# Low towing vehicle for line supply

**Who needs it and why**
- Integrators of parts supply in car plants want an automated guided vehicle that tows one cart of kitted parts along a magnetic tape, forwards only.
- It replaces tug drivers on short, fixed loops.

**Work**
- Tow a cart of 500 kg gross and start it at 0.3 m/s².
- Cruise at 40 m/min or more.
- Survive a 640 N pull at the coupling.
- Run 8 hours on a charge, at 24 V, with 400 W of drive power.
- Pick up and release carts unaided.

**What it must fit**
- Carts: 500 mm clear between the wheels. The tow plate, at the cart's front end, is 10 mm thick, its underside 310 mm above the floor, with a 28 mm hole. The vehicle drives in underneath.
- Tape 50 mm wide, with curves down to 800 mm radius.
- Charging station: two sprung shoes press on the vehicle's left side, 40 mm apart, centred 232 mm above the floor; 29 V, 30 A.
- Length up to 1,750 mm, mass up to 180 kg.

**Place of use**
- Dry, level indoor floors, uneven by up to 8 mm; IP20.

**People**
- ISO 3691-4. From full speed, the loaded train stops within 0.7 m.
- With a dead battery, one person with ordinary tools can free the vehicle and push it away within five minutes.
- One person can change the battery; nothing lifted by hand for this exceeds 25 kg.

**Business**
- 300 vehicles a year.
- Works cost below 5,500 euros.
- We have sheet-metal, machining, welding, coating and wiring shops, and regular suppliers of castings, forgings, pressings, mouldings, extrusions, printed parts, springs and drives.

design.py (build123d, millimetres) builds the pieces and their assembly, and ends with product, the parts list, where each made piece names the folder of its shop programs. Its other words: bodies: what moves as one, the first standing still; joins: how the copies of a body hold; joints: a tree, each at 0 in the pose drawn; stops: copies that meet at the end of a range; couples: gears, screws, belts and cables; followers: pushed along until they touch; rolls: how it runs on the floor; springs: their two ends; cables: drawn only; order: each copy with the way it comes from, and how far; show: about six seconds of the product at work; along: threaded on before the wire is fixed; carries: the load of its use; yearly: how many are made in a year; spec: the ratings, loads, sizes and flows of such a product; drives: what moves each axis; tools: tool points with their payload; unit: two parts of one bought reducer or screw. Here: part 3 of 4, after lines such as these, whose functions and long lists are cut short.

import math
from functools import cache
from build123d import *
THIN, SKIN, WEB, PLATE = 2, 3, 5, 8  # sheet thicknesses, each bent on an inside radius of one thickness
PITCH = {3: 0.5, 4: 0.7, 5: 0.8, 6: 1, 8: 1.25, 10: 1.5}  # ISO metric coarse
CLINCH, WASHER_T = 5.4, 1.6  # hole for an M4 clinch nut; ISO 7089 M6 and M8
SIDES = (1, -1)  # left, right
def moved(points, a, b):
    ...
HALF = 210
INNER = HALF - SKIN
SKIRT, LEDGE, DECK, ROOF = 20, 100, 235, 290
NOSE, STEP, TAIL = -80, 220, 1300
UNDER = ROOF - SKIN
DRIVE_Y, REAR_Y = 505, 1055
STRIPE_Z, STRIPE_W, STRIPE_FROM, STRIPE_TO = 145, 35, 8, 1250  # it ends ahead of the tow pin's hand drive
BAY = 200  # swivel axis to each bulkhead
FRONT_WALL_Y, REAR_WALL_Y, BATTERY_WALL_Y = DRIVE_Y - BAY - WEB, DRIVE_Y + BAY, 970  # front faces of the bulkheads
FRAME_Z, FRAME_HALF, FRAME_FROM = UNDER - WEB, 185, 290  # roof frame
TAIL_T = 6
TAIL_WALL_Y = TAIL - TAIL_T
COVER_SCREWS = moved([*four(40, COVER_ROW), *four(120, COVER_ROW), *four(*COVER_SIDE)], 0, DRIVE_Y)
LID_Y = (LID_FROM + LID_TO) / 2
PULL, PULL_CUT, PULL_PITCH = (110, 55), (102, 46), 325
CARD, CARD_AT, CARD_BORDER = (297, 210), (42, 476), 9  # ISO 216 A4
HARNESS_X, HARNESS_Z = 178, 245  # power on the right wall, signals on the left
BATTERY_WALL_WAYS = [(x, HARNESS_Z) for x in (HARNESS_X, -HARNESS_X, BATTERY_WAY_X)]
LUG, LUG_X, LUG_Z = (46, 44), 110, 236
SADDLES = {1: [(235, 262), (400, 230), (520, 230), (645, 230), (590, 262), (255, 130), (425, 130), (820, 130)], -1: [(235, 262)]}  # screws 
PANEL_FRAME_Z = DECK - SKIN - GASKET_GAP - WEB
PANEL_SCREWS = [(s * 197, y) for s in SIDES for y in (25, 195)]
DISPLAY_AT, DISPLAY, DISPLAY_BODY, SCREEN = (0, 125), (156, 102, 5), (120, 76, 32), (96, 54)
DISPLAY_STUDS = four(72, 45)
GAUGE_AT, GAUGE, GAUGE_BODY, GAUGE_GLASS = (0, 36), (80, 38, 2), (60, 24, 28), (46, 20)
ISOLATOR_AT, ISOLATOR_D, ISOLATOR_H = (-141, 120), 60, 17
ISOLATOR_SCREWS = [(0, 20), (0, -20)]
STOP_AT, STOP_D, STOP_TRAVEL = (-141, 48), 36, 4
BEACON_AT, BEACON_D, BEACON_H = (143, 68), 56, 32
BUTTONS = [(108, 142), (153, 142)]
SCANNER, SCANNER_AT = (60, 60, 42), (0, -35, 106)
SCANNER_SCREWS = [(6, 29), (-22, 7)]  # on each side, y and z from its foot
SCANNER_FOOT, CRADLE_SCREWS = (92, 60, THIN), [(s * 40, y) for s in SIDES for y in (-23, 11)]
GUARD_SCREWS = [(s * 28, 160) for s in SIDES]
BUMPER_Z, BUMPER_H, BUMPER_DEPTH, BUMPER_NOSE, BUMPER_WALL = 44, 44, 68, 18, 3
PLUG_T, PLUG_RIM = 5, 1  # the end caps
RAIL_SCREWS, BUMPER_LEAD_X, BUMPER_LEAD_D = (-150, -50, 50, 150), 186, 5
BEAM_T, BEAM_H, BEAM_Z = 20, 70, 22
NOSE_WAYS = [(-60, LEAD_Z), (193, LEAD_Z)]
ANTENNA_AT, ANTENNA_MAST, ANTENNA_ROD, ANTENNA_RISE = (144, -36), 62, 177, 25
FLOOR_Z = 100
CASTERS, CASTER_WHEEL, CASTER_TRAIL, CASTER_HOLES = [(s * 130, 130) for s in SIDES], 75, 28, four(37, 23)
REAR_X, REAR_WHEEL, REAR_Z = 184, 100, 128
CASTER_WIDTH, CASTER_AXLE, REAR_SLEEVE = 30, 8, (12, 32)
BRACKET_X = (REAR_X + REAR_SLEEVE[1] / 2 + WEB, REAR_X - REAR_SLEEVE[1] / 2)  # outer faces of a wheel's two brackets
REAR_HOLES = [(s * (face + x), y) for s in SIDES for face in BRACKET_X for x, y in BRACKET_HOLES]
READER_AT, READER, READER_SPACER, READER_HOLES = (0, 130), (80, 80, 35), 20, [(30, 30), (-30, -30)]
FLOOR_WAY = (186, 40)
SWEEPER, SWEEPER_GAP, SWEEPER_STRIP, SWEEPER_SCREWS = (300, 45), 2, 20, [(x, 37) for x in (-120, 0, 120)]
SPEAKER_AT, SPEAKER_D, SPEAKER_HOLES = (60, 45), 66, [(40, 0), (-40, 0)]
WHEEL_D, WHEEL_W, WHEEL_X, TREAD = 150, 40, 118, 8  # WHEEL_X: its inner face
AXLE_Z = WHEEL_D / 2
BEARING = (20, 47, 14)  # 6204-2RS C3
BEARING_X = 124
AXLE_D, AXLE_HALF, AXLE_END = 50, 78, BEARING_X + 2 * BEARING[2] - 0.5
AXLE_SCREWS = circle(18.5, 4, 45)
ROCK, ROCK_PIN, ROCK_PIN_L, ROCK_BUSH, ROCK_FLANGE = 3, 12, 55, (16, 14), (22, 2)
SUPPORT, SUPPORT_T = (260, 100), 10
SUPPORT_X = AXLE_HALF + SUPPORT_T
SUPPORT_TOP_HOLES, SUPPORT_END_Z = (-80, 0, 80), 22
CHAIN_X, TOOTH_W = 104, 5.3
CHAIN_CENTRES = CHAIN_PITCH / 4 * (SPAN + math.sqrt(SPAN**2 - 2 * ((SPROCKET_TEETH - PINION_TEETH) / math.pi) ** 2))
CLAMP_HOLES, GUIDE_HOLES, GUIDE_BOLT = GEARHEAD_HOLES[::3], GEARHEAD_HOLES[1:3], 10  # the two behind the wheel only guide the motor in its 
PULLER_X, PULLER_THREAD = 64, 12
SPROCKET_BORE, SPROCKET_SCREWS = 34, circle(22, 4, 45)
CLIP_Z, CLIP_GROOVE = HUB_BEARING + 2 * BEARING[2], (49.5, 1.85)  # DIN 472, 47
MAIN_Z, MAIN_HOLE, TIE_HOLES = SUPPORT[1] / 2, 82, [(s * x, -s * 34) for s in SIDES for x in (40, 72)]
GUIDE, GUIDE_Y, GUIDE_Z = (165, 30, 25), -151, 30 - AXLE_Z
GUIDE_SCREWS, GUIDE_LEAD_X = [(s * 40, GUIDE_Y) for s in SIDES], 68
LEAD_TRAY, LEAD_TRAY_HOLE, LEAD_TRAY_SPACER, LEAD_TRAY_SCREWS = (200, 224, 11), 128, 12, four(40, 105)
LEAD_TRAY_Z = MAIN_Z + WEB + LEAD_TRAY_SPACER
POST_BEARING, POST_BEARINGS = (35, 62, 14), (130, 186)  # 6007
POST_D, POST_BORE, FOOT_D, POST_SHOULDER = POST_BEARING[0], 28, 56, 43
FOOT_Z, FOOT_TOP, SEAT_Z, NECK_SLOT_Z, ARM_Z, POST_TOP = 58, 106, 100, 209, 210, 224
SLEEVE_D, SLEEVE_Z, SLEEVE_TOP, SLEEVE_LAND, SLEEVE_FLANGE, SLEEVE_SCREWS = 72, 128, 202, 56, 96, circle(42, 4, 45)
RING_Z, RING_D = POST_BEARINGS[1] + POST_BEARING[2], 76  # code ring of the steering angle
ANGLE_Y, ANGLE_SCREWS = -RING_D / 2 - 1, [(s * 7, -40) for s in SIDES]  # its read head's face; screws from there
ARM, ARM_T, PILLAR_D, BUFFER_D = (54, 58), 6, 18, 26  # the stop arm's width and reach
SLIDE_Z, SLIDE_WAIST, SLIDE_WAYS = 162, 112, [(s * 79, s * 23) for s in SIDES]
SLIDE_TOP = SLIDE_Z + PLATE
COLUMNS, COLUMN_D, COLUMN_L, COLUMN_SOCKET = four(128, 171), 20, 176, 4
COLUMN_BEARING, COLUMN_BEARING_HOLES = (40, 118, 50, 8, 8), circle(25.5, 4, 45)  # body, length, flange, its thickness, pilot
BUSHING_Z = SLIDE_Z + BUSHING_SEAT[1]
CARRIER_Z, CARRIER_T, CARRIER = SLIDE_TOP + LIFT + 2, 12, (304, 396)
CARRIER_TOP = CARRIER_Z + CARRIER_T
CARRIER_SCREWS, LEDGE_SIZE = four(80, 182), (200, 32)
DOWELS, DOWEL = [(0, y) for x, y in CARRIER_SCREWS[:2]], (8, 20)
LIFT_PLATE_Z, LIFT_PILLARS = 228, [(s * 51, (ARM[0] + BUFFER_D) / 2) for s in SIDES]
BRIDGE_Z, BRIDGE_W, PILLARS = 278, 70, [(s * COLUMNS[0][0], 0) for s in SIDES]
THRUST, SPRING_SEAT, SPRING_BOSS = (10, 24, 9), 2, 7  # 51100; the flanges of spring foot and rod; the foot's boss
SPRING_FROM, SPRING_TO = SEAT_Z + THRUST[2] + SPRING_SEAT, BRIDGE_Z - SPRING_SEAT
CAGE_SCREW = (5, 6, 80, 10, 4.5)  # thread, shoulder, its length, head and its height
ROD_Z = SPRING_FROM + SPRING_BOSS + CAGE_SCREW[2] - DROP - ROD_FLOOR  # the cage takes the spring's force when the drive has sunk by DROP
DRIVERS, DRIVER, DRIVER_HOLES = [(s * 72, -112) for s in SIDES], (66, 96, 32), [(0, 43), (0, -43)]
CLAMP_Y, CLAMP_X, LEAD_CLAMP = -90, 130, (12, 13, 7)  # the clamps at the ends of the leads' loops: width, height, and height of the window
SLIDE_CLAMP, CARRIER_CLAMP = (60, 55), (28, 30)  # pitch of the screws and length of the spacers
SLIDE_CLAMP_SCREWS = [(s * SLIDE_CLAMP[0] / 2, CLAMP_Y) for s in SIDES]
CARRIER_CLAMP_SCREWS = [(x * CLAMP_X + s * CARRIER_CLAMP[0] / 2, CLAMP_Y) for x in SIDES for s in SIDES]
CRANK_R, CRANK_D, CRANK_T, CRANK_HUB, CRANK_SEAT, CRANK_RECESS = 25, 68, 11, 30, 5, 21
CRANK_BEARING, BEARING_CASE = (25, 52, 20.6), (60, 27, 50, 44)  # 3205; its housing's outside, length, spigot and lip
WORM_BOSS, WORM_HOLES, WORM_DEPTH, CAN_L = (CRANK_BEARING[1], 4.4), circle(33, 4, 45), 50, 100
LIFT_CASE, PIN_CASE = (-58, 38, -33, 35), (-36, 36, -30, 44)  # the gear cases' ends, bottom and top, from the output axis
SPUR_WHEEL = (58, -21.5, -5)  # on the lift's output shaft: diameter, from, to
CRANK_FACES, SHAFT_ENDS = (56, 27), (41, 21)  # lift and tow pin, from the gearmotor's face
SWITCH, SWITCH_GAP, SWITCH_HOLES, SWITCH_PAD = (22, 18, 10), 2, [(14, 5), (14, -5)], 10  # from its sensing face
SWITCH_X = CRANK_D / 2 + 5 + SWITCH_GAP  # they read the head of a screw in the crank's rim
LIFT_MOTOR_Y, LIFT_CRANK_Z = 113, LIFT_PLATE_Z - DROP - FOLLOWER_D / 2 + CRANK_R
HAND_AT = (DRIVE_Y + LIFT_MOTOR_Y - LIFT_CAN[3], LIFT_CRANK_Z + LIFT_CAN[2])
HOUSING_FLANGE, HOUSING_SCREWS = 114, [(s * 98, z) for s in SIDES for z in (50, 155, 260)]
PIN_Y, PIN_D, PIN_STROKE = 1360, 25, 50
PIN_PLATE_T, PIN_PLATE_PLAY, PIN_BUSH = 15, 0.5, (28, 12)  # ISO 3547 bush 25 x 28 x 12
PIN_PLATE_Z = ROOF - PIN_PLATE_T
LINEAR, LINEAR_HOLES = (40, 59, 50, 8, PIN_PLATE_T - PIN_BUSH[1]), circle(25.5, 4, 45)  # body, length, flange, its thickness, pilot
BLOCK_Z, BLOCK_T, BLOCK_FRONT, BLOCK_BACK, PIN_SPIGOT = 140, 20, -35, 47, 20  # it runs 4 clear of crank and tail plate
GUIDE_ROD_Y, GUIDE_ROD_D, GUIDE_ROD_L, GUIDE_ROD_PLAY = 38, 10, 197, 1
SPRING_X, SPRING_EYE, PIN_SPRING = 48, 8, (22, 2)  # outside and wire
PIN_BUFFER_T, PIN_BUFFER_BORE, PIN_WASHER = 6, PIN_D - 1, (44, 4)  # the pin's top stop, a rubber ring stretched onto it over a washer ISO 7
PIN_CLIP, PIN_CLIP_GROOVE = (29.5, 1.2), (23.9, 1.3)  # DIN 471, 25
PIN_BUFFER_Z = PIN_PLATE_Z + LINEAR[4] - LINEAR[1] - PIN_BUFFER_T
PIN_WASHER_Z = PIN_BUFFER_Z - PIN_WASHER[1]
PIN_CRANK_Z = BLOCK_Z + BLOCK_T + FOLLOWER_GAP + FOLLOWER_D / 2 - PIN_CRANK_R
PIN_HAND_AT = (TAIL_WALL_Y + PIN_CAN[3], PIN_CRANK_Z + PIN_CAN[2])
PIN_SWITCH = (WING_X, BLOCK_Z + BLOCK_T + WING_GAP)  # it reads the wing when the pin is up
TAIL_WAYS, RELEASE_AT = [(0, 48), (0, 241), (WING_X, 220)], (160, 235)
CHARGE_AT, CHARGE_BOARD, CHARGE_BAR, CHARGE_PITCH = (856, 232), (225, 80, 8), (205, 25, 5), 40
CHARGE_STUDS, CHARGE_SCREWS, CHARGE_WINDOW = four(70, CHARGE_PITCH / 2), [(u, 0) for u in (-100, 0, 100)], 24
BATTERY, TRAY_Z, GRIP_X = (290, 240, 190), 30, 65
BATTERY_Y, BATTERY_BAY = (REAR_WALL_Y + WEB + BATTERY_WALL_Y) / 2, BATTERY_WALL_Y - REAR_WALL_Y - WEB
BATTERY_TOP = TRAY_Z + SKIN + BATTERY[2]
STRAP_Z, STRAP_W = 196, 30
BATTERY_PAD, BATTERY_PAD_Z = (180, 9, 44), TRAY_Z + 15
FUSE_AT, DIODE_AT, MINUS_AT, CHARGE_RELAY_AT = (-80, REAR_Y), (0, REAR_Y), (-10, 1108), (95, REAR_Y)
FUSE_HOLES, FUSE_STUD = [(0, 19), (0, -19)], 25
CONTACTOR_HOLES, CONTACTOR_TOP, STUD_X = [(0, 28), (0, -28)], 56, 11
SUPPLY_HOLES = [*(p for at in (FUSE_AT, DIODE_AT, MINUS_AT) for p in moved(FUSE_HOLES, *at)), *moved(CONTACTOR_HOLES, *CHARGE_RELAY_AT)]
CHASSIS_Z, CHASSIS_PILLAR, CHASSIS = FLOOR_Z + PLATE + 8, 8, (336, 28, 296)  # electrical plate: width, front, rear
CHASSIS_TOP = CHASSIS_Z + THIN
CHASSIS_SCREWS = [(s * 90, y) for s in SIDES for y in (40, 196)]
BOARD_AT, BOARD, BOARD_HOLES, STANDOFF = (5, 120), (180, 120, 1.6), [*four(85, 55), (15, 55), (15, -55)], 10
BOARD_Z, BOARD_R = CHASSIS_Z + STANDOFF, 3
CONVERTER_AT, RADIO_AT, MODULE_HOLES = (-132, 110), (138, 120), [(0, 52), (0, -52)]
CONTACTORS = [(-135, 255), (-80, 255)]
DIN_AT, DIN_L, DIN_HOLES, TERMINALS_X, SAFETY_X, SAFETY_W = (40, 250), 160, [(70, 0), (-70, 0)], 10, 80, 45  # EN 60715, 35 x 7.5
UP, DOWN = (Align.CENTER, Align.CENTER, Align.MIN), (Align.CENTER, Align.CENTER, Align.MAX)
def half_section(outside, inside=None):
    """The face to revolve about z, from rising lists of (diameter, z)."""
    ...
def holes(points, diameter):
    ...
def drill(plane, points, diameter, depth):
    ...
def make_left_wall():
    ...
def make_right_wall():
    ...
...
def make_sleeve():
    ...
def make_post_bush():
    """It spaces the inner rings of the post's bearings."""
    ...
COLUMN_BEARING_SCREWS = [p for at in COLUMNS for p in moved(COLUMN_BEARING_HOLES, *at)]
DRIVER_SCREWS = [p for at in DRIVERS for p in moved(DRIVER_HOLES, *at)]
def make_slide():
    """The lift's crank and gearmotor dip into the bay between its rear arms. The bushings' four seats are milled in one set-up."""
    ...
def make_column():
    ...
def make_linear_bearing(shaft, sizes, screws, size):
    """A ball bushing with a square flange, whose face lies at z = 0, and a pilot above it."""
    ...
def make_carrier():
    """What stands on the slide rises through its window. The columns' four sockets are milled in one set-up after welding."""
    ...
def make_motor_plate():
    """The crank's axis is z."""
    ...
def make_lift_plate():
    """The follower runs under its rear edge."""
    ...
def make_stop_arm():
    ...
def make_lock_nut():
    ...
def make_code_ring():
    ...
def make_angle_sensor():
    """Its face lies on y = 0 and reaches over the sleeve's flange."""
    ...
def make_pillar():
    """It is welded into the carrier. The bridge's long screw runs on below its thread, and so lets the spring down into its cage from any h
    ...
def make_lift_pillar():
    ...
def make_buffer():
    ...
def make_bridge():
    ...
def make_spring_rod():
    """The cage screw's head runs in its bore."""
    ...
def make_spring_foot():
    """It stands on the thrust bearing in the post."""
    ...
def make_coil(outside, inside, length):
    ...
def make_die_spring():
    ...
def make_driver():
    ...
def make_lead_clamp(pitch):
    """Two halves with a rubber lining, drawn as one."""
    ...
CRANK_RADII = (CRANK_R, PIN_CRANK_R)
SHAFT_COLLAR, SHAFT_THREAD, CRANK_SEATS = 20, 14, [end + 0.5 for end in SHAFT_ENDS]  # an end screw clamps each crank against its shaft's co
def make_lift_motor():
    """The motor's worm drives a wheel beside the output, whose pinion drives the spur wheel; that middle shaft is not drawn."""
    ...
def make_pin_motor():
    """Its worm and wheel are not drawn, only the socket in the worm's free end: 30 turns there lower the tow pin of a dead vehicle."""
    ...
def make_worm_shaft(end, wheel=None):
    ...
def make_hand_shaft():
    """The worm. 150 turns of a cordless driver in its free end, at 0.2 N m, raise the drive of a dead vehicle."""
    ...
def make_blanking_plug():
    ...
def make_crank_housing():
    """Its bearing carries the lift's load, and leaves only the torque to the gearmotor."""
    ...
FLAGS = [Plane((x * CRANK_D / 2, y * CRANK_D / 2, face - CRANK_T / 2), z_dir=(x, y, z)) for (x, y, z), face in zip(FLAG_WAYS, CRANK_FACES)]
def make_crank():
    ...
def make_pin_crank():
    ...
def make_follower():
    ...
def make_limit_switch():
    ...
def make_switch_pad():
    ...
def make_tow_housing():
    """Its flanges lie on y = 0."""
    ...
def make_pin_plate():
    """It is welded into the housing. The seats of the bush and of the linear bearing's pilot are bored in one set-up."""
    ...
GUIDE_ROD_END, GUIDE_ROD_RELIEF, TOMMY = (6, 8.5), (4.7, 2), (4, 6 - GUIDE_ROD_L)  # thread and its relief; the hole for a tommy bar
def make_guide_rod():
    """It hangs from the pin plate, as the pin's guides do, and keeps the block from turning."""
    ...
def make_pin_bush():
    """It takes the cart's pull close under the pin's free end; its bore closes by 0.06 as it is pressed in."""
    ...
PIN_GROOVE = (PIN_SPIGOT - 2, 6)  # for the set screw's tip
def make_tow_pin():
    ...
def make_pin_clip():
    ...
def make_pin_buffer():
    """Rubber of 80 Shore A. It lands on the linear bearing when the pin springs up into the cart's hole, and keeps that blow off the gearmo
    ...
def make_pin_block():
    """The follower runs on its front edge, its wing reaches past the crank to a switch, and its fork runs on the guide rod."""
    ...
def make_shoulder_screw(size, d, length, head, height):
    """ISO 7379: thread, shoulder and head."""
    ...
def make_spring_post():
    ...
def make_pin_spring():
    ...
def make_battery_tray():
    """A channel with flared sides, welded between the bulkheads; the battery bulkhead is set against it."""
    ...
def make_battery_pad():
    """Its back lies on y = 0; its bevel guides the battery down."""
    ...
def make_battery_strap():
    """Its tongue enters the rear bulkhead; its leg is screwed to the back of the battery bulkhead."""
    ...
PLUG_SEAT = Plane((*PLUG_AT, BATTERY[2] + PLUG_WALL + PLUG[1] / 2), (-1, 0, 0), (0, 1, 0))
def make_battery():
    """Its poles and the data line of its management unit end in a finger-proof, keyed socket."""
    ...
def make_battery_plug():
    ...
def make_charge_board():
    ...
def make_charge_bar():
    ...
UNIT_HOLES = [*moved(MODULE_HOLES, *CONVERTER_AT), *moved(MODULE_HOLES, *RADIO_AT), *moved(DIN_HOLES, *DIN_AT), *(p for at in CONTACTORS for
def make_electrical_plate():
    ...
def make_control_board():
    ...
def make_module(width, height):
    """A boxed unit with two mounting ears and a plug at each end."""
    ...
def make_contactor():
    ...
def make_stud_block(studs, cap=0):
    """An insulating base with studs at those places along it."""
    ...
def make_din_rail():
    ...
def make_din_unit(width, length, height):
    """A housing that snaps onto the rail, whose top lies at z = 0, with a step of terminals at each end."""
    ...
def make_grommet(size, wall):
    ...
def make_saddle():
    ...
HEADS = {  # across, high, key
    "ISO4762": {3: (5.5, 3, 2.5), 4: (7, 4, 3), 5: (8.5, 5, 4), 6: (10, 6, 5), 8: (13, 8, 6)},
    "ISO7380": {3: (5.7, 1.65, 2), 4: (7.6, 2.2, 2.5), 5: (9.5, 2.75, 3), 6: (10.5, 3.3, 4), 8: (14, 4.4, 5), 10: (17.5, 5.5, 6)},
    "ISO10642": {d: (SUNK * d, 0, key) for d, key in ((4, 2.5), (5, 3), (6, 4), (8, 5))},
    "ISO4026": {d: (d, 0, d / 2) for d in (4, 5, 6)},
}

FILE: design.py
@cache
def make_screw(standard, d, length):
    across, high, key = HEADS[standard][d]
    head = {"ISO4762": [(d, 0), (across, 0), (across, 0.9 * high), (0.9 * across, high)],
            "ISO7380": [(d, 0), (across, 0), (across, 0.15 * high), (0.9 * across, 0.4 * high), (0.7 * across, 0.75 * high), (0.45 * across, high)],
            "ISO10642": [(d, (d - across) / 2), (across, 0)], "ISO4026": [(d, 0)]}[standard]
    with BuildPart() as screw:
        revolve(half_section([(d - 1, -length), (d, 0.5 - length), *head]), Axis.Z)
        with BuildSketch(Plane.XY.offset(high)):
            RegularPolygon(key / 2, 6, major_radius=False)
        extrude(amount=-0.4 * d, mode=Mode.SUBTRACT)
    return screw.part

def make_hexagon(flats, thread, height):
    with BuildPart() as nut:
        with BuildSketch():
            RegularPolygon(flats / 2, 6, major_radius=False)
            holes([(0, 0)], thread)
        extrude(amount=height)
    return nut.part


def make_clinch_nut():
    with BuildPart() as nut:
        revolve(half_section([(CLINCH, -0.9), (CLINCH, 0), (7.9, 0), (7.9, 2)], [(4, -0.9), (4, 2)]), Axis.Z)
    return nut.part


SPACER_STUD, SPACER_THREAD = 6, 10


def make_spacer(length):
    """A hexagon spacer M4, male and female."""
    with BuildPart() as spacer:
        with BuildSketch():
            RegularPolygon(3.5, 6, major_radius=False)
        extrude(amount=length)
        Cylinder(2, SPACER_STUD, align=DOWN)
        drill(Plane.XY.offset(length), [(0, 0)], 4, min(length - 1, SPACER_THREAD))
    return spacer.part


def make_dowel(d, length):
    with BuildPart() as dowel:
        revolve(half_section([(0.8 * d, 0), (d, 0.1 * d), (d, length - 0.1 * d), (0.8 * d, length)]), Axis.Z)
    return dowel.part


# ================================================================ places
PX, NX, PY, NY, PZ, NZ = (1, 0, 0), (-1, 0, 0), (0, 1, 0), (0, -1, 0), (0, 0, 1), (0, 0, -1)


def facing(x, y, z, way=PZ):
    """A place whose z points that way; where that is level, its y points up."""
    across = Vector(PX) if way[2] else Vector(PZ).cross(Vector(way))
    return Plane((x, y, z), across, way).location


def level(points, z, way=PZ):
    return [facing(x, y, z, way) for x, y in points]


def upright(points, y, way):
    return [facing(x, y, z, way) for x, z in points]


def within(frames, places):
    return [frame * place for frame in frames for place in places]


SWIVEL_AXIS = Location((0, DRIVE_Y, 0))
BOGIE = Location((0, DRIVE_Y, AXLE_Z))
HALVES = [BOGIE * Rot(0, 0, angle) for angle in (0, 180)]  # the left wheel's motor lies behind the axle, the right one's ahead
STRIPS = [half * Pos(0, SUPPORT[0] / 2 + under, 0) for half, under in zip(HALVES, (0, THIN))]  # the front one lies on the debris plate
AXLE_ENDS = within(HALVES, [facing(0, 0, 0, PX)])
MOTORS = within(AXLE_ENDS, [Pos(CHAIN_CENTRES, 0, AXLE_HALF)])
CRANK_UNITS = [facing(0, DRIVE_Y + LIFT_MOTOR_Y, LIFT_CRANK_Z, NY), facing(0, TAIL_WALL_Y, PIN_CRANK_Z, PY)]
CRANKS = [CRANK_UNITS[0], CRANK_UNITS[1] * Rot(0, 0, 180)]  # the lift's follower is down, the pin's is up
MOTOR_PLATE = CRANK_UNITS[0] * Pos(0, 0, BEARING_CASE[1])
LIFT_SWITCHES = [MOTOR_PLATE * Rot(0, 0, angle) * Pos(SWITCH_X, 0, PLATE) for angle in (0, 180)]  # lift up, lift down
PIN_CRANK_SWITCHES = [CRANK_UNITS[1] * Rot(0, 0, angle) * Pos(SWITCH_X, 0, TAIL_T) for angle in (-90, 90)]  # crank up, crank down
SWITCH_SEATS = [*LIFT_SWITCHES, *PIN_CRANK_SWITCHES, facing(PIN_SWITCH[0], TAIL, PIN_SWITCH[1], PY) * Rot(0, 0, 90)]
HAND_SHAFT = facing(LIFT_CASE[1], *HAND_AT, PX)
FOLLOWERS = [crank * Pos(0, -radius, face) for crank, radius, face in zip(CRANKS, CRANK_RADII, CRANK_FACES)]
CRANK_WASHERS = [crank * Pos(0, 0, floor) for crank, floor in zip(CRANKS, CRANK_SEATS)]
RELEASE = facing(RELEASE_AT[0], TAIL, RELEASE_AT[1], PY)
BATTERY_SEAT = Location((0, BATTERY_Y, TRAY_Z + SKIN))
CHARGER = facing(HALF, *CHARGE_AT, PX)
CHARGE_FACE = CHARGE_BOARD[2] + CHARGE_BAR[2]
KNUCKLE = (*ANTENNA_AT, LEDGE + ANTENNA_MAST)
REAR_CASTERS = [(s * REAR_X, REAR_Y) for s in SIDES]
REAR_TOP, REAR_AXLES = REAR_Z + PLATE, [facing(x, y, REAR_WHEEL / 2, (s, 0, 0)) for s, (x, y) in zip(SIDES, REAR_CASTERS)]
FORK_HALF, WIRED_STUDS = REAR_SLEEVE[1] / 2 + WEB, CHARGE_STUDS[::3]
PIN_POSTS = [(s * SPRING_X, PIN_Y) for s in SIDES]
DIN_TOP = CHASSIS_TOP + 7.5
SLIDE_CLAMP_Z, CARRIER_CLAMP_Z = SLIDE_TOP + SLIDE_CLAMP[1], CARRIER_TOP + CARRIER_CLAMP[1]


def on_axle(z, points=((0, 0),), way=PZ):
    return within(AXLE_ENDS, level(points, z, way))


def on_carrier(points, z, way=PZ):
    return within([SWIVEL_AXIS], level(points, z, way))


CLINCH_NUTS = {
    "Left wall": within([CHARGER], level(CHARGE_SCREWS, -SKIN, NZ)),
    "Nose": [*upright(GUARD_SCREWS, SKIN, PY), *level(moved(CRADLE_SCREWS, *SCANNER_AT[:2]), LEDGE - SKIN, NZ)],
    "Electrical plate": level(UNIT_HOLES, CHASSIS_Z, NZ),
}

# Every screw, stud and nut on the drive, the lift, the support wheels and the coupling is set with medium thread locker
SCREWS = {  # standard, size, length, places
    "Cover screw": ("ISO10642", 4, 8, level(COVER_SCREWS, ROOF)),
    "Panel screw": ("ISO10642", 4, 10, level(PANEL_SCREWS, DECK)),
    "Saddle screw": ("ISO7380", 4, 8, [facing(s * HALF, y, z, (s, 0, 0)) for s in SIDES for y, z in SADDLES[s]]),
    "Rail screw": ("ISO4762", 5, 30, upright([(x, BUMPER_Z) for x in RAIL_SCREWS], NOSE + SKIN + BEAM_T, PY)),
    "Guard screw": ("ISO7380", 4, 8, upright(GUARD_SCREWS, -SKIN, NY)),
    "Cradle screw": ("ISO4762", 4, 8, level(moved(CRADLE_SCREWS, *SCANNER_AT[:2]), LEDGE + THIN)),
    "Scanner screw": ("ISO4762", 4, 8, [facing(s * (SCANNER[0] / 2 + THIN), SCANNER_AT[1] + y, SCANNER_AT[2] + z, (s, 0, 0)) for s in SIDES for y, z in SCANNER_SCREWS]),
    "Isolator screw": ("ISO4762", 4, 16, level(moved(ISOLATOR_SCREWS, *ISOLATOR_AT), DECK - SKIN - 4, NZ)),
    "Caster screw": ("ISO7380", 8, 12, [p for at in CASTERS for p in level(moved(CASTER_HOLES, *at), FLOOR_Z - SKIN, NZ)]),
    "Bracket screw": ("ISO7380", 8, 16, level(moved(REAR_HOLES, 0, REAR_Y), REAR_Z - WEB, NZ)),
    "Rear axle": ("ISO7380", 8, 50, within(REAR_AXLES, [Pos(0, 0, FORK_HALF)])),
    "Reader screw": ("ISO4762", 5, 60, level(moved(READER_HOLES, *READER_AT), FLOOR_Z - READER_SPACER - READER[2], NZ)),
    "Sweeper screw": ("ISO7380", 5, 10, upright(SWEEPER_SCREWS, FRONT_WALL_Y - SKIN - THIN, NY)),
    "Speaker screw": ("ISO7380", 4, 8, level(moved(SPEAKER_HOLES, *SPEAKER_AT), FLOOR_Z - 3, NZ)),
    "Axle screw": ("ISO10642", 6, 20, on_axle(SUPPORT_X, AXLE_SCREWS)),
    "Motor screw": ("ISO7380", 8, 25, within(MOTORS, level(CLAMP_HOLES, SUPPORT_T + WASHER_T))),
    "Puller screw": ("ISO4762", 5, 20, within(STRIPS, upright([(PULLER_X, SUPPORT_END_Z)], WEB, PY))),
    "Pinion screw": ("ISO4026", 5, 5, within(MOTORS, [facing(0, MOTOR_KEY[1] + 5, PINION_Z + 4, PY)])),
    "Sprocket screw": ("ISO7380", 5, 12, on_axle(CHAIN_X - TOOTH_W / 2, SPROCKET_SCREWS, NZ)),
    "Wheel screw": ("ISO7380", 8, 16, on_axle(BEARING_X + 2 * BEARING[2] + SKIN)),
    "Main screw": ("ISO7380", 5, 16, [BOGIE * Pos(x, y, MAIN_Z + WEB + THIN * (x * y >= 0)) for x, y in MAIN_SCREWS]),
    "Debris screw": ("ISO7380", 5, 16, within(STRIPS, upright(END_SCREWS, WEB, PY))),
    "Guide screw": ("ISO7380", 4, 8, within([BOGIE], level(GUIDE_SCREWS, GUIDE_Z + GUIDE[2] + THIN))),
    "Tray screw": ("ISO7380", 4, 8, within([BOGIE], level(LEAD_TRAY_SCREWS, LEAD_TRAY_Z + THIN))),
    "Sleeve screw": ("ISO4762", 6, 16, on_carrier(SLEEVE_SCREWS, SLIDE_TOP + PLATE)),
    "Bushing screw": ("ISO4762", 6, 16, on_carrier(COLUMN_BEARING_SCREWS, BUSHING_Z - COLUMN_BEARING[3], NZ)),
    "Column screw": ("ISO7380", 10, 25, on_carrier(COLUMNS, CARRIER_TOP)),
    "Lift screw": ("ISO10642", 8, 20, [*on_carrier(LIFT_PILLARS, SLIDE_Z, NZ), *on_carrier(LIFT_PILLARS, LIFT_PLATE_Z + PLATE)]),
    "Bridge screw": ("ISO10642", 8, 60, on_carrier(PILLARS, BRIDGE_Z + PLATE)),
    "Carrier screw": ("ISO4762", 8, 20, on_carrier(CARRIER_SCREWS, CARRIER_TOP + PLATE)),
    "Driver screw": ("ISO4762", 4, 10, on_carrier(DRIVER_SCREWS, SLIDE_TOP + 3)),
    "Angle screw": ("ISO4762", 4, 12, on_carrier(moved(ANGLE_SCREWS, 0, ANGLE_Y), SLIDE_TOP + 4)),
    "Clamp screw": ("ISO7380", 4, 20, [*on_carrier(SLIDE_CLAMP_SCREWS, SLIDE_CLAMP_Z + LEAD_CLAMP[1]), *on_carrier(CARRIER_CLAMP_SCREWS, CARRIER_CLAMP_Z + LEAD_CLAMP[1])]),
    "Lift motor screw": ("ISO10642", 5, 45, within([MOTOR_PLATE], level(WORM_HOLES, PLATE))),
    "Worm screw": ("ISO10642", 5, 16, within(CRANK_UNITS[1:], level(WORM_HOLES, TAIL_T))),
    "Pad screw": ("ISO7380", 3, 25, within(SWITCH_SEATS, level(SWITCH_HOLES, SWITCH_PAD + SWITCH[2]))),
    "Crank screw": ("ISO7380", 6, 12, within(CRANK_WASHERS, [Pos(0, 0, WASHER_T)])),
    "Flag screw": ("ISO4762", 5, 8, [crank * flag.location for crank, flag in zip(CRANKS, FLAGS)]),
    "Housing screw": ("ISO4762", 6, 14, upright(HOUSING_SCREWS, TAIL + WEB + WASHER_T, PY)),
    "Bearing screw": ("ISO4762", 5, 16, level(moved(LINEAR_HOLES, 0, PIN_Y), PIN_PLATE_Z - LINEAR[3], NZ)),
    "Block screw": ("ISO4026", 6, 25, [facing(0, PIN_Y - PIN_GROOVE[0] / 2 - 25, BLOCK_Z + BLOCK_T / 2, NY)]),
    "Strap screw": ("ISO7380", 5, 8, [facing(0, BATTERY_WALL_Y + WEB + SKIN, STRAP_Z, PY)]),
    "Charge screw": ("ISO10642", 4, 14, within([CHARGER], level(CHARGE_SCREWS, CHARGE_BOARD[2]))),
    "Charge stud": ("ISO10642", 6, 25, within([CHARGER], level(CHARGE_STUDS, CHARGE_FACE))),
    "Supply screw": ("ISO7380", 4, 8, level(SUPPLY_HOLES, REAR_TOP + 3)),
    "Chassis screw": ("ISO7380", 4, 8, level(CHASSIS_SCREWS, CHASSIS_TOP)),
    "Board screw": ("ISO7380", 3, 6, level(moved(BOARD_HOLES, *BOARD_AT), BOARD_Z + BOARD[2])),
    "Unit screw": ("ISO7380", 4, 8, [*level([*moved(MODULE_HOLES, *CONVERTER_AT), *moved(MODULE_HOLES, *RADIO_AT)], CHASSIS_TOP + 2), *level(moved(DIN_HOLES, *DIN_AT), CHASSIS_TOP + 1),
                                     *level([p for at in CONTACTORS for p in moved(CONTACTOR_HOLES, *at)], CHASSIS_TOP + 3)]),
}


def screws(name):
    *size, places = SCREWS[name]
    return put(make_screw(*size), places)


def put(piece, places):
    return [place * piece for place in places]


if __name__ == "__main__":
    assembly = Compound(children=[
        Location((HALF, 0, 0)) * make_left_wall(),  # Left wall-1
        Location((-HALF, 0, 0)) * make_right_wall(),  # Right wall-1
        Location((0, 0, 0)) * make_nose(),  # Nose-1
        Location((0, FRONT_WALL_Y, 0)) * make_front_bulkhead(),  # Front bulkhead-1
        Location((0, REAR_WALL_Y, 0)) * make_rear_bulkhead(),  # Rear bulkhead-1
        Location((0, BATTERY_WALL_Y, 0)) * make_battery_bulkhead(),  # Battery bulkhead-1
        Location((0, TAIL_WALL_Y, 0)) * make_tail_plate(),  # Tail plate-1
        Location((0, 0, FLOOR_Z)) * make_nose_floor(),  # Nose floor-1
        *put(make_drive_ledge(), [SWIVEL_AXIS * Rot(0, 0, angle) * Pos(0, -BAY, CARRIER_TOP) for angle in (0, 180)]),  # Drive ledge
        *put(make_bay_shield(), [SWIVEL_AXIS * Location((0, 0, CARRIER_Z), (0, 0, angle)) for angle in (0, 180)]),  # Bay shield
        *put(make_lifting_lug(), level([(s * LUG_X, FRONT_WALL_Y + WEB) for s in SIDES], LUG_Z)),  # Lifting lug
        Location((0, REAR_Y, REAR_Z)) * make_caster_plate(),  # Caster plate-1
        Location((0, 0, FRAME_Z)) * make_roof_frame(),  # Roof frame-1
        Location((0, TAIL, UNDER)) * make_tail_strip(),  # Tail strip-1
        Location((0, 0, PANEL_FRAME_Z)) * make_panel_frame(),  # Panel frame-1
        Location((0, 0, PANEL_FRAME_Z + WEB)) * make_panel_gasket(),  # Panel gasket-1
        *put(make_coil(12, 6.4, WASHER_T), level(PANEL_SCREWS, PANEL_FRAME_Z + WEB)),  # Panel washer
        Location((0, 0, DECK)) * make_control_panel(),  # Control panel-1
        Location((0, 0, UNDER)) * make_top_cover(),  # Top cover-1
        Location((0, LID_Y, UNDER)) * make_battery_lid(),  # Battery lid-1
        *put(make_pull(), level([(0, LID_Y + s * PULL_PITCH / 2) for s in SIDES], ROOF)),  # Pull
        Location((*CARD_AT, ROOF)) * make_card_frame(),  # Card frame-1
        Location((*CARD_AT, ROOF)) * make_card_window(),  # Card window-1
        *put(make_stripe(), [facing(s * HALF, (STRIPE_TO + STRIPE_FROM) / 2, STRIPE_Z + STRIPE_W / 2, (s, 0, 0)) for s in SIDES]),  # Reflective tape
        Location((0, NOSE, BUMPER_Z)) * make_bumper(),  # Bumper-1
        Location((0, NOSE, BUMPER_Z)) * make_bumper_rail(),  # Bumper rail-1
        Location((0, NOSE + SKIN, 0)) * make_bumper_beam(),  # Bumper beam-1
        Location((0, NOSE, BUMPER_Z)) * make_contact_strip(),  # Contact strip-1
        *put(make_bumper_plug(), level([(s * (HALF - PLUG_T / 2), NOSE) for s in SIDES], BUMPER_Z)),  # Bumper plug
        Location((0, 0, 0)) * make_scanner_guard(),  # Scanner guard-1
        Location((*SCANNER_AT[:2], LEDGE)) * make_scanner_foot(),  # Scanner foot-1
        Location((*SCANNER_AT[:2], LEDGE + THIN)) * make_scanner_cradle(),  # Scanner cradle-1
        Location(SCANNER_AT) * make_scanner(),  # Scanner-1
        Location(SCANNER_AT) * Pos(0, 0, SCANNER[2]) * make_scanner_hood(),  # Scanner hood-1
        Location((*ANTENNA_AT, LEDGE)) * make_antenna_foot(),  # Antenna foot-1
        Location(KNUCKLE, (0, ANTENNA_RISE - 90, 0)) * make_antenna_rod(),  # Antenna rod-1
        Location((*DISPLAY_AT, DECK)) * make_display(),  # Display-1
        Location((*DISPLAY_AT, DECK + DISPLAY[2] - 2)) * make_screen(),  # Screen-1
        *put(make_hexagon(5.5, 3, 2.4), level(moved(DISPLAY_STUDS, *DISPLAY_AT), DECK - SKIN, NZ)),  # Display nut
        Location((*GAUGE_AT, DECK)) * make_gauge(),  # Gauge-1
        Location((*GAUGE_AT, DECK + GAUGE[2] - 1)) * make_gauge_glass(),  # Gauge glass-1
        Location((*ISOLATOR_AT, DECK)) * make_isolator_base(),  # Isolator base-1
        Location((*ISOLATOR_AT, DECK + ISOLATOR_H)) * make_isolator_knob(),  # Isolator knob-1
        Location((*ISOLATOR_AT, DECK - SKIN)) * make_isolator(),  # Isolator-1
        Location((*STOP_AT, DECK)) * make_stop_body(),  # Stop button-1
        Location((*STOP_AT, DECK)) * make_stop_head(),  # Stop head-1
        Location((*BEACON_AT, DECK)) * make_beacon(),  # Beacon-1
        *put(make_button(), level(BUTTONS, DECK)),  # Button
        RELEASE * make_key_switch(),  # Key switch-1
        *put(make_ring_nut(22), [*level([STOP_AT, BEACON_AT], DECK - SKIN), RELEASE * Pos(0, 0, -TAIL_T)]),  # Ring nut
        *put(make_ring_nut(16), level(BUTTONS, DECK - SKIN)),  # Button nut
        *put(make_caster_top(), level(CASTERS, FLOOR_Z)),  # Caster top
        *put(make_caster_fork(), level(CASTERS, FLOOR_Z)),  # Caster fork
        *put(make_caster_wheel(CASTER_WHEEL, CASTER_AXLE), level(moved(CASTERS, 0, CASTER_TRAIL), CASTER_WHEEL / 2, PX)),  # Caster wheel
        *put(make_wheel_bracket(), [Location((0, REAR_Y, REAR_Z), (0, 0, angle)) * Pos(x, 0, 0) for angle in (0, 180) for x in BRACKET_X]),  # Wheel bracket
        *put(make_caster_wheel(REAR_WHEEL, REAR_SLEEVE[0]), REAR_AXLES),  # Rear wheel
        *put(make_coil(REAR_SLEEVE[0], CASTER_AXLE + 0.2, REAR_SLEEVE[1]), within(REAR_AXLES, [Pos(0, 0, -REAR_SLEEVE[1] / 2)])),  # Wheel sleeve
        *put(make_hexagon(13, 8, 6.8), within(REAR_AXLES, [facing(0, 0, -FORK_HALF, NZ)])),  # Axle nut
        Location((*READER_AT, FLOOR_Z - READER_SPACER)) * make_reader_spacer(),  # Reader spacer-1
        Location((*READER_AT, FLOOR_Z - READER_SPACER - READER[2])) * make_reader(),  # Tag reader-1
        Location((0, FRONT_WALL_Y, 0)) * make_sweeper(),  # Sweeper-1
        Location((0, FRONT_WALL_Y - SKIN, 0)) * make_sweeper_strip(),  # Sweeper strip-1
        *put(make_speaker(), level([SPEAKER_AT], FLOOR_Z, NZ)),  # Speaker
        AXLE_ENDS[0] * make_axle(),  # Axle-1
        *put(make_rock_bush(), within(HALVES, [facing(0, FORK_W / 2 - ROCK_FLANGE[1], 0, PY)])),  # Rock bush
        BOGIE * facing(0, -ROCK_PIN_L / 2, 0, PY) * make_dowel(ROCK_PIN, ROCK_PIN_L),  # Rock pin-1
        *put(make_axle_support(), on_axle(AXLE_HALF)),  # Axle support
        *put(make_gearmotor(), MOTORS),  # Gearmotor
        *put(make_motor_shaft(), MOTORS),  # Motor shaft
        *put(make_coil(16, 8.4, WASHER_T), within(MOTORS, level(CLAMP_HOLES, SUPPORT_T))),  # Motor washer
        *put(make_shoulder_screw(8, GUIDE_BOLT, SUPPORT_T + 0.1, 16, 7), within(MOTORS, level(GUIDE_HOLES, 0))),  # Guide bolt
        *put(make_pinion(), within(MOTORS, [Pos(0, 0, PINION_Z)])),  # Motor sprocket
        *put(make_sprocket(), on_axle(CHAIN_X - TOOTH_W / 2)),  # Wheel sprocket
        *put(make_chain(), on_axle(CHAIN_X)),  # Chain
        *put(make_collar(), on_axle(SUPPORT_X)),  # Collar
        *put(make_hub(), on_axle(WHEEL_X)),  # Hub
        *put(make_tread(), on_axle(WHEEL_X)),  # Tread
        *put(make_ring(BEARING[0], 28.6, BEARING[2]), within(on_axle(BEARING_X), [Pos(0, 0, 0), Pos(0, 0, BEARING[2])])),  # Inner ring
        *put(make_ring(28.7, BEARING[1], BEARING[2]), within(on_axle(BEARING_X), [Pos(0, 0, 0), Pos(0, 0, BEARING[2])])),  # Outer ring
        *put(make_circlip(), on_axle(WHEEL_X + CLIP_Z)),  # Circlip
        *put(make_end_washer(), on_axle(BEARING_X + 2 * BEARING[2])),  # End washer
        BOGIE * Pos(0, 0, MAIN_Z) * make_main_plate(),  # Main plate-1
        *put(make_chain_guard(), HALVES),  # Chain guard
        *put(make_spacer(LEAD_TRAY_SPACER), within([BOGIE], level(LEAD_TRAY_SCREWS, MAIN_Z + WEB))),  # Tray spacer
        BOGIE * Pos(0, 0, LEAD_TRAY_Z) * make_cable_tray(),  # Cable tray-1
        BOGIE * make_debris_plate(),  # Debris plate-1
        *put(make_tension_strip(), STRIPS),  # Tension strip
        BOGIE * Pos(0, GUIDE_Y, GUIDE_Z) * make_guide_sensor(),  # Guide sensor-1
        BOGIE * make_post(),  # Post-1
        SWIVEL_AXIS * Pos(0, 0, SLEEVE_Z) * make_sleeve(),  # Sleeve-1
        *put(make_ring(POST_D, 44, POST_BEARING[2]), [SWIVEL_AXIS * Pos(0, 0, z) for z in POST_BEARINGS]),  # Post inner ring
        *put(make_ring(44.1, *POST_BEARING[1:]), [SWIVEL_AXIS * Pos(0, 0, z) for z in POST_BEARINGS]),  # Post outer ring
        SWIVEL_AXIS * Pos(0, 0, POST_BEARINGS[0] + POST_BEARING[2]) * make_post_bush(),  # Post bush-1
        SWIVEL_AXIS * Pos(0, 0, RING_Z) * make_code_ring(),  # Code ring-1
        SWIVEL_AXIS * Pos(0, 0, ARM_Z) * make_stop_arm(),  # Stop arm-1
        SWIVEL_AXIS * Pos(0, 0, ARM_Z + ARM_T) * make_lock_nut(),  # Lock nut-1
        SWIVEL_AXIS * Pos(0, 0, SLIDE_Z) * make_slide(),  # Slide-1
        *put(make_linear_bearing(COLUMN_D, COLUMN_BEARING, COLUMN_BEARING_HOLES, 6), on_carrier(COLUMNS, BUSHING_Z)),  # Column bushing
        SWIVEL_AXIS * Pos(0, ANGLE_Y, SLIDE_TOP) * make_angle_sensor(),  # Angle sensor-1
        *put(make_lift_pillar(), on_carrier(LIFT_PILLARS, SLIDE_TOP)),  # Lift pillar
        *put(make_buffer(), on_carrier(LIFT_PILLARS, SLIDE_TOP)),  # Buffer

        SWIVEL_AXIS * Pos(0, 0, LIFT_PLATE_Z) * make_lift_plate(),  # Lift plate-1
        SWIVEL_AXIS * Pos(0, 0, CARRIER_Z) * make_carrier(),  # Carrier-1
        *put(make_column(), on_carrier(COLUMNS, CARRIER_Z + COLUMN_SOCKET - COLUMN_L)),  # Column
        *put(make_dowel(*DOWEL), on_carrier(DOWELS, CARRIER_Z)),  # Dowel
        MOTOR_PLATE * make_motor_plate(),  # Motor plate-1
        *put(make_pillar(), on_carrier(PILLARS, CARRIER_TOP)),  # Pillar
        SWIVEL_AXIS * Pos(0, 0, BRIDGE_Z) * make_bridge(),  # Bridge-1
        SWIVEL_AXIS * Pos(0, 0, ROD_Z) * make_spring_rod(),  # Spring rod-1
        SWIVEL_AXIS * Pos(0, 0, SEAT_Z) * make_ring(*THRUST),  # Thrust bearing-1
        SWIVEL_AXIS * Pos(0, 0, SEAT_Z + THRUST[2]) * make_spring_foot(),  # Spring foot-1
        SWIVEL_AXIS * Pos(0, 0, SPRING_FROM + SPRING_BOSS) * make_shoulder_screw(*CAGE_SCREW),  # Cage screw-1
        SWIVEL_AXIS * Pos(0, 0, SPRING_FROM) * make_die_spring(),  # Die spring-1
        *put(make_driver(), on_carrier(DRIVERS, SLIDE_TOP)),  # Driver
        *put(make_spacer(SLIDE_CLAMP[1]), on_carrier(SLIDE_CLAMP_SCREWS, SLIDE_TOP)),  # Slide spacer
        SWIVEL_AXIS * Pos(0, CLAMP_Y, SLIDE_CLAMP_Z) * make_lead_clamp(SLIDE_CLAMP[0]),  # Slide clamp-1
        *put(make_spacer(CARRIER_CLAMP[1]), on_carrier(CARRIER_CLAMP_SCREWS, CARRIER_TOP)),  # Carrier spacer
        *put(make_lead_clamp(CARRIER_CLAMP[0]), on_carrier([(s * CLAMP_X, CLAMP_Y) for s in SIDES], CARRIER_CLAMP_Z)),  # Carrier clamp
        CRANK_UNITS[0] * make_lift_motor(),  # Lift motor-1
        CRANKS[0] * make_worm_shaft(SHAFT_ENDS[0], SPUR_WHEEL),  # Lift shaft-1
        HAND_SHAFT * make_hand_shaft(),  # Hand shaft-1
        *put(make_blanking_plug(), [facing(HALF, *HAND_AT, PX), facing(-HALF, *PIN_HAND_AT, NX)]),  # Blanking plug
        CRANK_UNITS[0] * make_crank_housing(),  # Crank housing-1
        CRANKS[0] * Pos(0, 0, WORM_BOSS[1]) * make_ring(CRANK_BEARING[0], 33, CRANK_BEARING[2]),  # Crank inner ring-1
        CRANKS[0] * Pos(0, 0, WORM_BOSS[1]) * make_ring(33.1, *CRANK_BEARING[1:]),  # Crank outer ring-1
        CRANKS[0] * make_crank(),  # Crank-1
        CRANK_UNITS[1] * make_pin_motor(),  # Pin motor-1
        CRANKS[1] * make_worm_shaft(SHAFT_ENDS[1]),  # Pin shaft-1
        CRANKS[1] * make_pin_crank(),  # Pin crank-1
        *put(make_coil(18, 6.4, WASHER_T), CRANK_WASHERS),  # Crank washer
        *put(make_follower(), FOLLOWERS),  # Cam follower
        *put(make_hexagon(13, 8, 6.8), within(FOLLOWERS, [facing(0, 0, -CRANK_T, NZ)])),  # Follower nut
        *put(make_switch_pad(), SWITCH_SEATS),  # Switch pad
        *put(make_limit_switch(), within(SWITCH_SEATS[:-1], [Pos(0, 0, SWITCH_PAD)])),  # Limit switch
        SWITCH_SEATS[-1] * Pos(0, 0, SWITCH_PAD) * make_limit_switch(),  # Pin switch-1
        Location((0, TAIL, 0)) * make_tow_housing(),  # Tow housing-1
        *put(make_coil(12, 6.4, WASHER_T), upright(HOUSING_SCREWS, TAIL + WEB, PY)),  # Housing washer
        Location((0, PIN_Y, PIN_PLATE_Z)) * make_pin_plate(),  # Pin plate-1
        Location((0, PIN_Y, ROOF - PIN_BUSH[1])) * make_pin_bush(),  # Pin bush-1
        Location((0, PIN_Y, PIN_PLATE_Z)) * make_linear_bearing(PIN_D, LINEAR, LINEAR_HOLES, 5),  # Linear bearing-1
        Location((0, PIN_Y, BLOCK_Z)) * make_tow_pin(),  # Tow pin-1
        Location((0, PIN_Y, BLOCK_Z)) * make_pin_block(),  # Pin block-1
        Location((0, PIN_Y, PIN_WASHER_Z - PIN_CLIP[1])) * make_pin_clip(),  # Pin clip-1
        Location((0, PIN_Y, PIN_WASHER_Z)) * make_coil(PIN_WASHER[0], PIN_D, PIN_WASHER[1]),  # Pin washer-1
        Location((0, PIN_Y, PIN_BUFFER_Z)) * make_pin_buffer(),  # Pin buffer-1
        Location((0, PIN_Y + GUIDE_ROD_Y, PIN_PLATE_Z)) * make_guide_rod(),  # Guide rod-1
        *put(make_spring_post(), [*level(PIN_POSTS, BLOCK_Z + BLOCK_T), *level(PIN_POSTS, PIN_PLATE_Z, NZ)]),  # Spring post
        *put(make_pin_spring(), level(PIN_POSTS, BLOCK_Z + BLOCK_T + SPRING_EYE)),  # Pin spring
        Location((0, BATTERY_Y, TRAY_Z)) * make_battery_tray(),  # Battery tray-1
        *put(make_battery_pad(), [Location((0, BATTERY_Y, BATTERY_PAD_Z), (0, 0, angle)) * Pos(0, -BATTERY_BAY / 2, 0) for angle in (0, 180)]),  # Battery pad
        BATTERY_SEAT * make_battery(),  # Battery-1
        BATTERY_SEAT * PLUG_SEAT.location * make_battery_plug(),  # Battery plug-1
        Location((0, BATTERY_Y, BATTERY_TOP)) * make_battery_strap(),  # Battery strap-1
        CHARGER * make_charge_board(),  # Charge board-1
        *put(make_charge_bar(), within([CHARGER], level([(0, s * CHARGE_PITCH / 2) for s in SIDES], CHARGE_BOARD[2]))),  # Charge bar
        *put(make_hexagon(10, 6, 5.2), within([CHARGER], [*level(CHARGE_STUDS, 0, NZ), *level(WIRED_STUDS, -6.4, NZ)])),  # Charge nut
        *put(make_coil(12, 6.4, 1.2), within([CHARGER], level(WIRED_STUDS, -5.2, NZ))),  # Cable lug
        Location((*FUSE_AT, REAR_TOP)) * make_stud_block((FUSE_STUD, -FUSE_STUD), 8),  # Fuse-1
        Location((*DIODE_AT, REAR_TOP)) * make_stud_block((FUSE_STUD, -FUSE_STUD)),  # Charge diode-1
        Location((*MINUS_AT, REAR_TOP)) * make_stud_block((0,)),  # Minus post-1
        *put(make_contactor(), [*level(CONTACTORS, CHASSIS_TOP), *level([CHARGE_RELAY_AT], REAR_TOP)]),  # Contactor
        *put(make_spacer(CHASSIS_PILLAR), level(CHASSIS_SCREWS, FLOOR_Z + PLATE)),  # Chassis pillar
        Location((0, 0, CHASSIS_Z)) * make_electrical_plate(),  # Electrical plate-1
        *put(make_coil(4.2, 3, STANDOFF), level(moved(BOARD_HOLES, *BOARD_AT), CHASSIS_Z)),  # Standoff
        Location((*BOARD_AT, BOARD_Z)) * make_control_board(),  # Control board-1
        Location((*CONVERTER_AT, CHASSIS_TOP)) * make_module(56, 24),  # Converter-1
        Location((*RADIO_AT, CHASSIS_TOP)) * make_module(46, 20),  # Radio-1
        Location((*DIN_AT, CHASSIS_TOP)) * make_din_rail(),  # DIN rail-1
        Location((TERMINALS_X, DIN_AT[1], DIN_TOP)) * make_din_unit(64, 56, 46),  # Terminals-1
        Location((SAFETY_X, DIN_AT[1], DIN_TOP)) * make_din_unit(SAFETY_W, 76, 90),  # Safety relay-1
        *put(make_grommet("large", WEB), [*(facing(s * HARNESS_X, y, HARNESS_Z, NY) for y in (FRONT_WALL_Y, REAR_WALL_Y) for s in SIDES),
                                          *upright(BATTERY_WALL_WAYS, BATTERY_WALL_Y, NY)]),  # Bulkhead grommet
        facing(*FLOOR_WAY, FLOOR_Z + PLATE) * make_grommet("medium", PLATE),  # Plate grommet-1
        *put(make_grommet("large", PLATE), on_carrier(SLIDE_WAYS, SLIDE_TOP)),  # Slide grommet
        *put(make_grommet("small", SKIN), [*upright(NOSE_WAYS, 0, NY), facing(BUMPER_LEAD_X, NOSE, BUMPER_Z, NY)]),  # Nose grommet
        *put(make_grommet("small", TAIL_T), upright(TAIL_WAYS, TAIL_WALL_Y, NY)),  # Tail grommet
        *put(make_saddle(), [facing(s * INNER, y, z, (-s, 0, 0)) for s in SIDES for y, z in SADDLES[s]]),  # Cable saddle
        *put(make_clinch_nut(), [place for places in CLINCH_NUTS.values() for place in places]),  # Clinch nut
        *screws("Cover screw"),  # Cover screw
        *screws("Panel screw"),  # Panel screw
        *screws("Saddle screw"),  # Saddle screw
        *screws("Rail screw"),  # Rail screw
        *screws("Guard screw"),  # Guard screw
        *screws("Cradle screw"),  # Cradle screw
        *screws("Scanner screw"),  # Scanner screw
        *screws("Isolator screw"),  # Isolator screw
        *screws("Caster screw"),  # Caster screw
        *screws("Bracket screw"),  # Bracket screw
        *screws("Rear axle"),  # Rear axle
        *screws("Reader screw"),  # Reader screw
        *screws("Sweeper screw"),  # Sweeper screw
        *screws("Speaker screw"),  # Speaker screw
        *screws("Axle screw"),  # Axle screw
        *screws("Motor screw"),  # Motor screw
        *screws("Puller screw"),  # Puller screw
        *screws("Pinion screw"),  # Pinion screw
        *screws("Sprocket screw"),  # Sprocket screw
        *screws("Wheel screw"),  # Wheel screw
        *screws("Main screw"),  # Main screw
        *screws("Debris screw"),  # Debris screw
        *screws("Guide screw"),  # Guide screw
        *screws("Tray screw"),  # Tray screw
        *screws("Sleeve screw"),  # Sleeve screw
        *screws("Bushing screw"),  # Bushing screw
        *screws("Column screw"),  # Column screw
        *screws("Lift screw"),  # Lift screw
        *screws("Bridge screw"),  # Bridge screw
        *screws("Carrier screw"),  # Carrier screw
        *screws("Driver screw"),  # Driver screw
        *screws("Angle screw"),  # Angle screw
        *screws("Clamp screw"),  # Clamp screw
        *screws("Lift motor screw"),  # Lift motor screw
        *screws("Worm screw"),  # Worm screw
        *screws("Pad screw"),  # Pad screw
        *screws("Crank screw"),  # Crank screw
        *screws("Flag screw"),  # Flag screw
        *screws("Housing screw"),  # Housing screw
        *screws("Bearing screw"),  # Bearing screw
        *screws("Block screw"),  # Block screw
        *screws("Strap screw"),  # Strap screw
        *screws("Charge screw"),  # Charge screw
        *screws("Charge stud"),  # Charge stud
        *screws("Supply screw"),  # Supply screw
        *screws("Chassis screw"),  # Chassis screw
        *screws("Board screw"),  # Board screw
        *screws("Unit screw"),  # Unit screw
    ])


# ================================================================ product
def every(name, *numbers):
    """The copies of a piece with those numbers; of a screw, all of them if none is given."""
    return [f"{name}-{k}" for k in numbers or range(1, len(SCREWS[name][3]) + 1)]


def first(*names):
    return [f"{name}-1" for name in names]


def share(name, half, count):
    """The copies that belong to one of two like units."""
    return every(name, *range(half * count + 1, (half + 1) * count + 1))


def clinch_nuts(sheet):
    owners = [name for name, places in CLINCH_NUTS.items() for _ in places]
    return [f"Clinch nut-{k + 1}" for k, name in enumerate(owners) if name == sheet]


def made(material, finish, **more):
    return {"material": material, "finish": finish, **more}


def bought(name, material, finish, grams, *threads, **more):
    return {"bought": name, "material": material, "finish": finish, "grams": grams, **({"threads": list(threads)} if threads else {}), **more}


def thread(d, start, end, male=False, pitch=None):
    return {"male": male, "d": d, "pitch": pitch or PITCH[d], "from": list(start), "to": list(end)}


def along_z(points, d, start, end, male=False, pitch=None):
    return [thread(d, (*p, start), (*p, end), male, pitch) for p in points]


def spacer(length):
    threads = [*along_z(CENTRE, 4, 0, -SPACER_STUD, True), *along_z(CENTRE, 4, length, max(length - SPACER_THREAD, 1))]
    return bought(f"hexagon spacer M4 x {length}, male and female", "brass C360", "brass", round(0.35 * length), *threads)


STEEL, WHITE, BLACK, ZINC, BRIGHT, DARK = "mild steel S235", "#e9ecea paint", "black paint", "zinc steel", "steel", "blackened steel"
TURNING, STAINLESS, CENTRE = "free-cutting steel 11SMnPb30", "stainless steel 304", [(0, 0)]
WELDMENT = ["Left wall", "Right wall", "Nose", "Front bulkhead", "Rear bulkhead", "Battery bulkhead", "Tail plate", "Nose floor", "Drive ledge", "Bay shield", "Caster plate", "Roof frame", "Tail strip", "Panel frame",
            "Battery tray", "Lifting lug"]
MADE = {
    **{name: made(STEEL, WHITE) for name in [*WELDMENT, "Control panel", "Top cover", "Battery lid", "Tow housing", "Pin plate"]},
    **{name: made(STEEL, ZINC) for name in ["Carrier", "Slide", "Stop arm", "Motor plate", "Bridge", "Wheel bracket", "Main plate", "Axle support", "Tension strip", "End washer", "Pin block", "Battery strap",
                                            "Pillar", "Bumper beam"]},
    **{name: made(STEEL, BLACK) for name in ["Chain guard", "Scanner cradle", "Scanner foot"]},
    **{name: made(STAINLESS, "stainless steel") for name in ["Scanner guard", "Debris plate", "Sweeper strip"]},
    **{name: made(TURNING, ZINC) for name in ["Collar", "Lift pillar", "Spring rod", "Spring foot", "Post bush"]},
    **{name: made("steel C45", DARK) for name in ["Hub", "Sleeve", "Crank", "Pin crank", "Crank housing"]},
    **{name: made("acetal (POM)", "black plastic") for name in ["Reader spacer", "Switch pad"]},
    **{name: made("rubber EPDM", "#343a3c rubber") for name in ["Bumper", "Bumper plug"]},
    **{name: made("rubber NBR", "black rubber") for name in ["Sweeper", "Battery pad"]},
    "Buffer": made("rubber PU", "black rubber"),  # 90 to 95 Shore A
    "Lift plate": made("wear steel 450 HB", DARK),
    "Panel gasket": made("foam", "black foam"),
    "Bumper rail": made("aluminium 6063-T6", "black anodised aluminium"),
    "Axle": made("alloy steel 42CrMo4", DARK),
    "Tread": made("TPU", "#5a4a3c plastic"),
    "Post": made("steel C45", DARK, threads=along_z(CENTRE, POST_D, POST_TOP - AXLE_Z, POST_TOP - AXLE_Z - POST_THREAD[1], True, POST_THREAD[0])),
    **{name: made("hardened shaft steel", "chrome") for name in ["Tow pin", "Column"]},
    "Pin spring": made("spring steel", BRIGHT),
    "Guide rod": made(TURNING, ZINC, threads=along_z(CENTRE, *GUIDE_ROD_END, GUIDE_ROD_RELIEF[1], True)),
    "Cable tray": made("aluminium 5052-H32", "aluminium"),
    "Charge board": made("phenolic laminate", "#1f6a3a plastic"),
    "Charge bar": made("copper", "copper"),
    "Electrical plate": made("galvanised steel DX51D", ZINC),
    "Control board": made("FR4", "green plastic"),
    "Pin buffer": made("rubber NBR", "black rubber"),
}
GEARMOTOR = "brushless gear motor 24 V 200 W 3000 rpm, 20:1 gearbox 90 mm, Hall sensors, spring-applied brake"
LIFT_MOTOR = "gearbox 300:1 (self-locking worm 60:1, then spur stage 5:1) with hand drive on the worm and motor 24 V 70 W 3000 rpm, 30 Nm at 10 rpm"
PIN_MOTOR = "self-locking worm gearbox 60:1 with hand drive on the worm and motor 24 V 70 W 1800 rpm, 10 Nm at 30 rpm"
WHEEL_BALLS = "deep groove ball bearing 6204-2RS C3, 20 x 47 x 14"
POST_BALLS, CRANK_BALLS = "deep groove ball bearing 6007-2RS, 35 x 62 x 14", "double-row angular contact ball bearing 3205-2RS, 25 x 52 x 20.6"
LASER = "safety laser scanner 24 V 4 W, two OSSD outputs, two fields chosen by a pair of complementary inputs, 270 degrees, 4 m, 60 x 60 x 79"
ANTENNA, HANDLE = "hinged 2.4 GHz antenna with a magnet in its foot", "padlockable rotary handle, red on yellow"
TOUCH, METER, STOP = "touch screen 4.3 inch 24 V 5 W, RS-485", "battery gauge 24 V, RS-485", "emergency stop button 22 mm, three NC contacts, twist to release"
CASTER, WHEEL, HOLDER = "swivel caster 75 x 30, polyurethane, 90 kg", "wheel 100 x 30, polyurethane, 130 kg, with axle sleeve 12 x 32", "A4 document frame with a magnet back"
BOUGHT = {
    "Pull": bought("recessed snap-in pull 110 x 55", "ABS", "#5c625e plastic", 28),
    "Card frame": bought(HOLDER, "PVC", "#2c5aa8 plastic", 30),
    "Card window": bought(HOLDER, "PVC", "#dfe8f0 plastic", 30),
    "Reflective tape": bought("self-adhesive retro-reflective tape 35 mm", "PVC", "#6f7672 plastic", 20),
    "Contact strip": bought("safety contact strip 7 x 14 x 406, 24 V, 8k2 end resistor", "TPE", "black plastic", 45),
    "Scanner": bought(LASER, "aluminium A380", "#1593d8 paint", 170, *(thread(4, (s * SCANNER[0] / 2, y, z), (s * (SCANNER[0] / 2 - 8), y, z)) for s in SIDES for y, z in SCANNER_SCREWS)),
    "Scanner hood": bought(LASER, "PC", "black plastic", 80),
    "Antenna foot": bought(ANTENNA, "ABS", "black plastic", 60),
    "Antenna rod": bought(ANTENNA, "ABS", "black plastic", 15),
    "Display": bought(TOUCH, "PC-ABS", "#7d8785 plastic", 280, *along_z(DISPLAY_STUDS, 3, 0, -8, True)),
    "Screen": bought(TOUCH, "glass", "#cfd8d8 plastic", 20),
    "Display nut": {"bought": "ISO4032 M3"},
    "Gauge": bought(METER, "ABS", "#b9c0bc plastic", 40),
    "Gauge glass": bought(METER, "acrylic", "#2b302d plastic", 2),
    "Isolator base": bought(HANDLE, "PA6", "#f5d018 plastic", 40, *along_z(ISOLATOR_SCREWS, 4, 0, 10)),
    "Isolator knob": bought(HANDLE, "PA6", "#a82434 plastic", 25),
    "Isolator": bought("load-break switch 63 A 48 V DC", "PA6-GF30 V0", "grey plastic", 150),
    "Stop button": bought(STOP, "PA6", "#7c2830 plastic", 25, *along_z(CENTRE, 22, 0, -14, True, 1)),
    "Stop head": bought(STOP, "PA6", "#b0323a plastic", 10),
    "Beacon": bought("dome beacon 24 V 1 W with M22x1 shank", "PC", "#f6d9d6 plastic", 50, *along_z(CENTRE, 22, 0, -14, True, 1)),
    "Button": bought("push button 16 mm, 24 V, one NO contact", STAINLESS, "stainless steel", 18, *along_z(CENTRE, 16, 0, -14, True, 1)),
    "Key switch": bought("key switch 22 mm, 24 V, spring return, two positively opening NC and two NO contacts", "PA6", "black plastic", 70, *along_z(CENTRE, 22, 0, -14, True, 1)),
    "Ring nut": bought("ring nut M22x1", "PA6", "black plastic", 2, *along_z(CENTRE, 22, 0, -4, False, 1)),
    "Button nut": bought("ring nut M16x1", "brass C360", "nickel", 5, *along_z(CENTRE, 16, 0, -4, False, 1)),
    "Caster top": bought(CASTER, STEEL, ZINC, 230),
    "Caster fork": bought(CASTER, STEEL, ZINC, 260),
    "Caster wheel": bought(CASTER, "TPU", "#6b5b4b plastic", 220),
    "Rear wheel": bought(WHEEL, "TPU", "#6b5b4b plastic", 380),
    "Wheel sleeve": bought(WHEEL, STEEL, ZINC, 15),
    "Axle nut": {"bought": "ISO4032 M8"},
    "Clinch nut": {"bought": "CLINCH M4"},
    "Panel washer": {"bought": "ISO7089 M6"},
    "Housing washer": {"bought": "ISO7089 M6"},
    "Tag reader": bought("RFID tag reader 24 V 2 W, RS-485", "PBT-GF30", "yellow plastic", 260),
    "Speaker": bought("voice and melody speaker 24 V 3 W", "ABS", "black plastic", 150),
    "Rock bush": bought("flanged sintered bronze bush 12 x 16 x 14, flange 22 x 2", "sintered bronze", "bronze", 11),
    "Rock pin": {"bought": f"ISO2338 {ROCK_PIN}x{ROCK_PIN_L}"},
    "Dowel": {"bought": "ISO2338 8x20"},
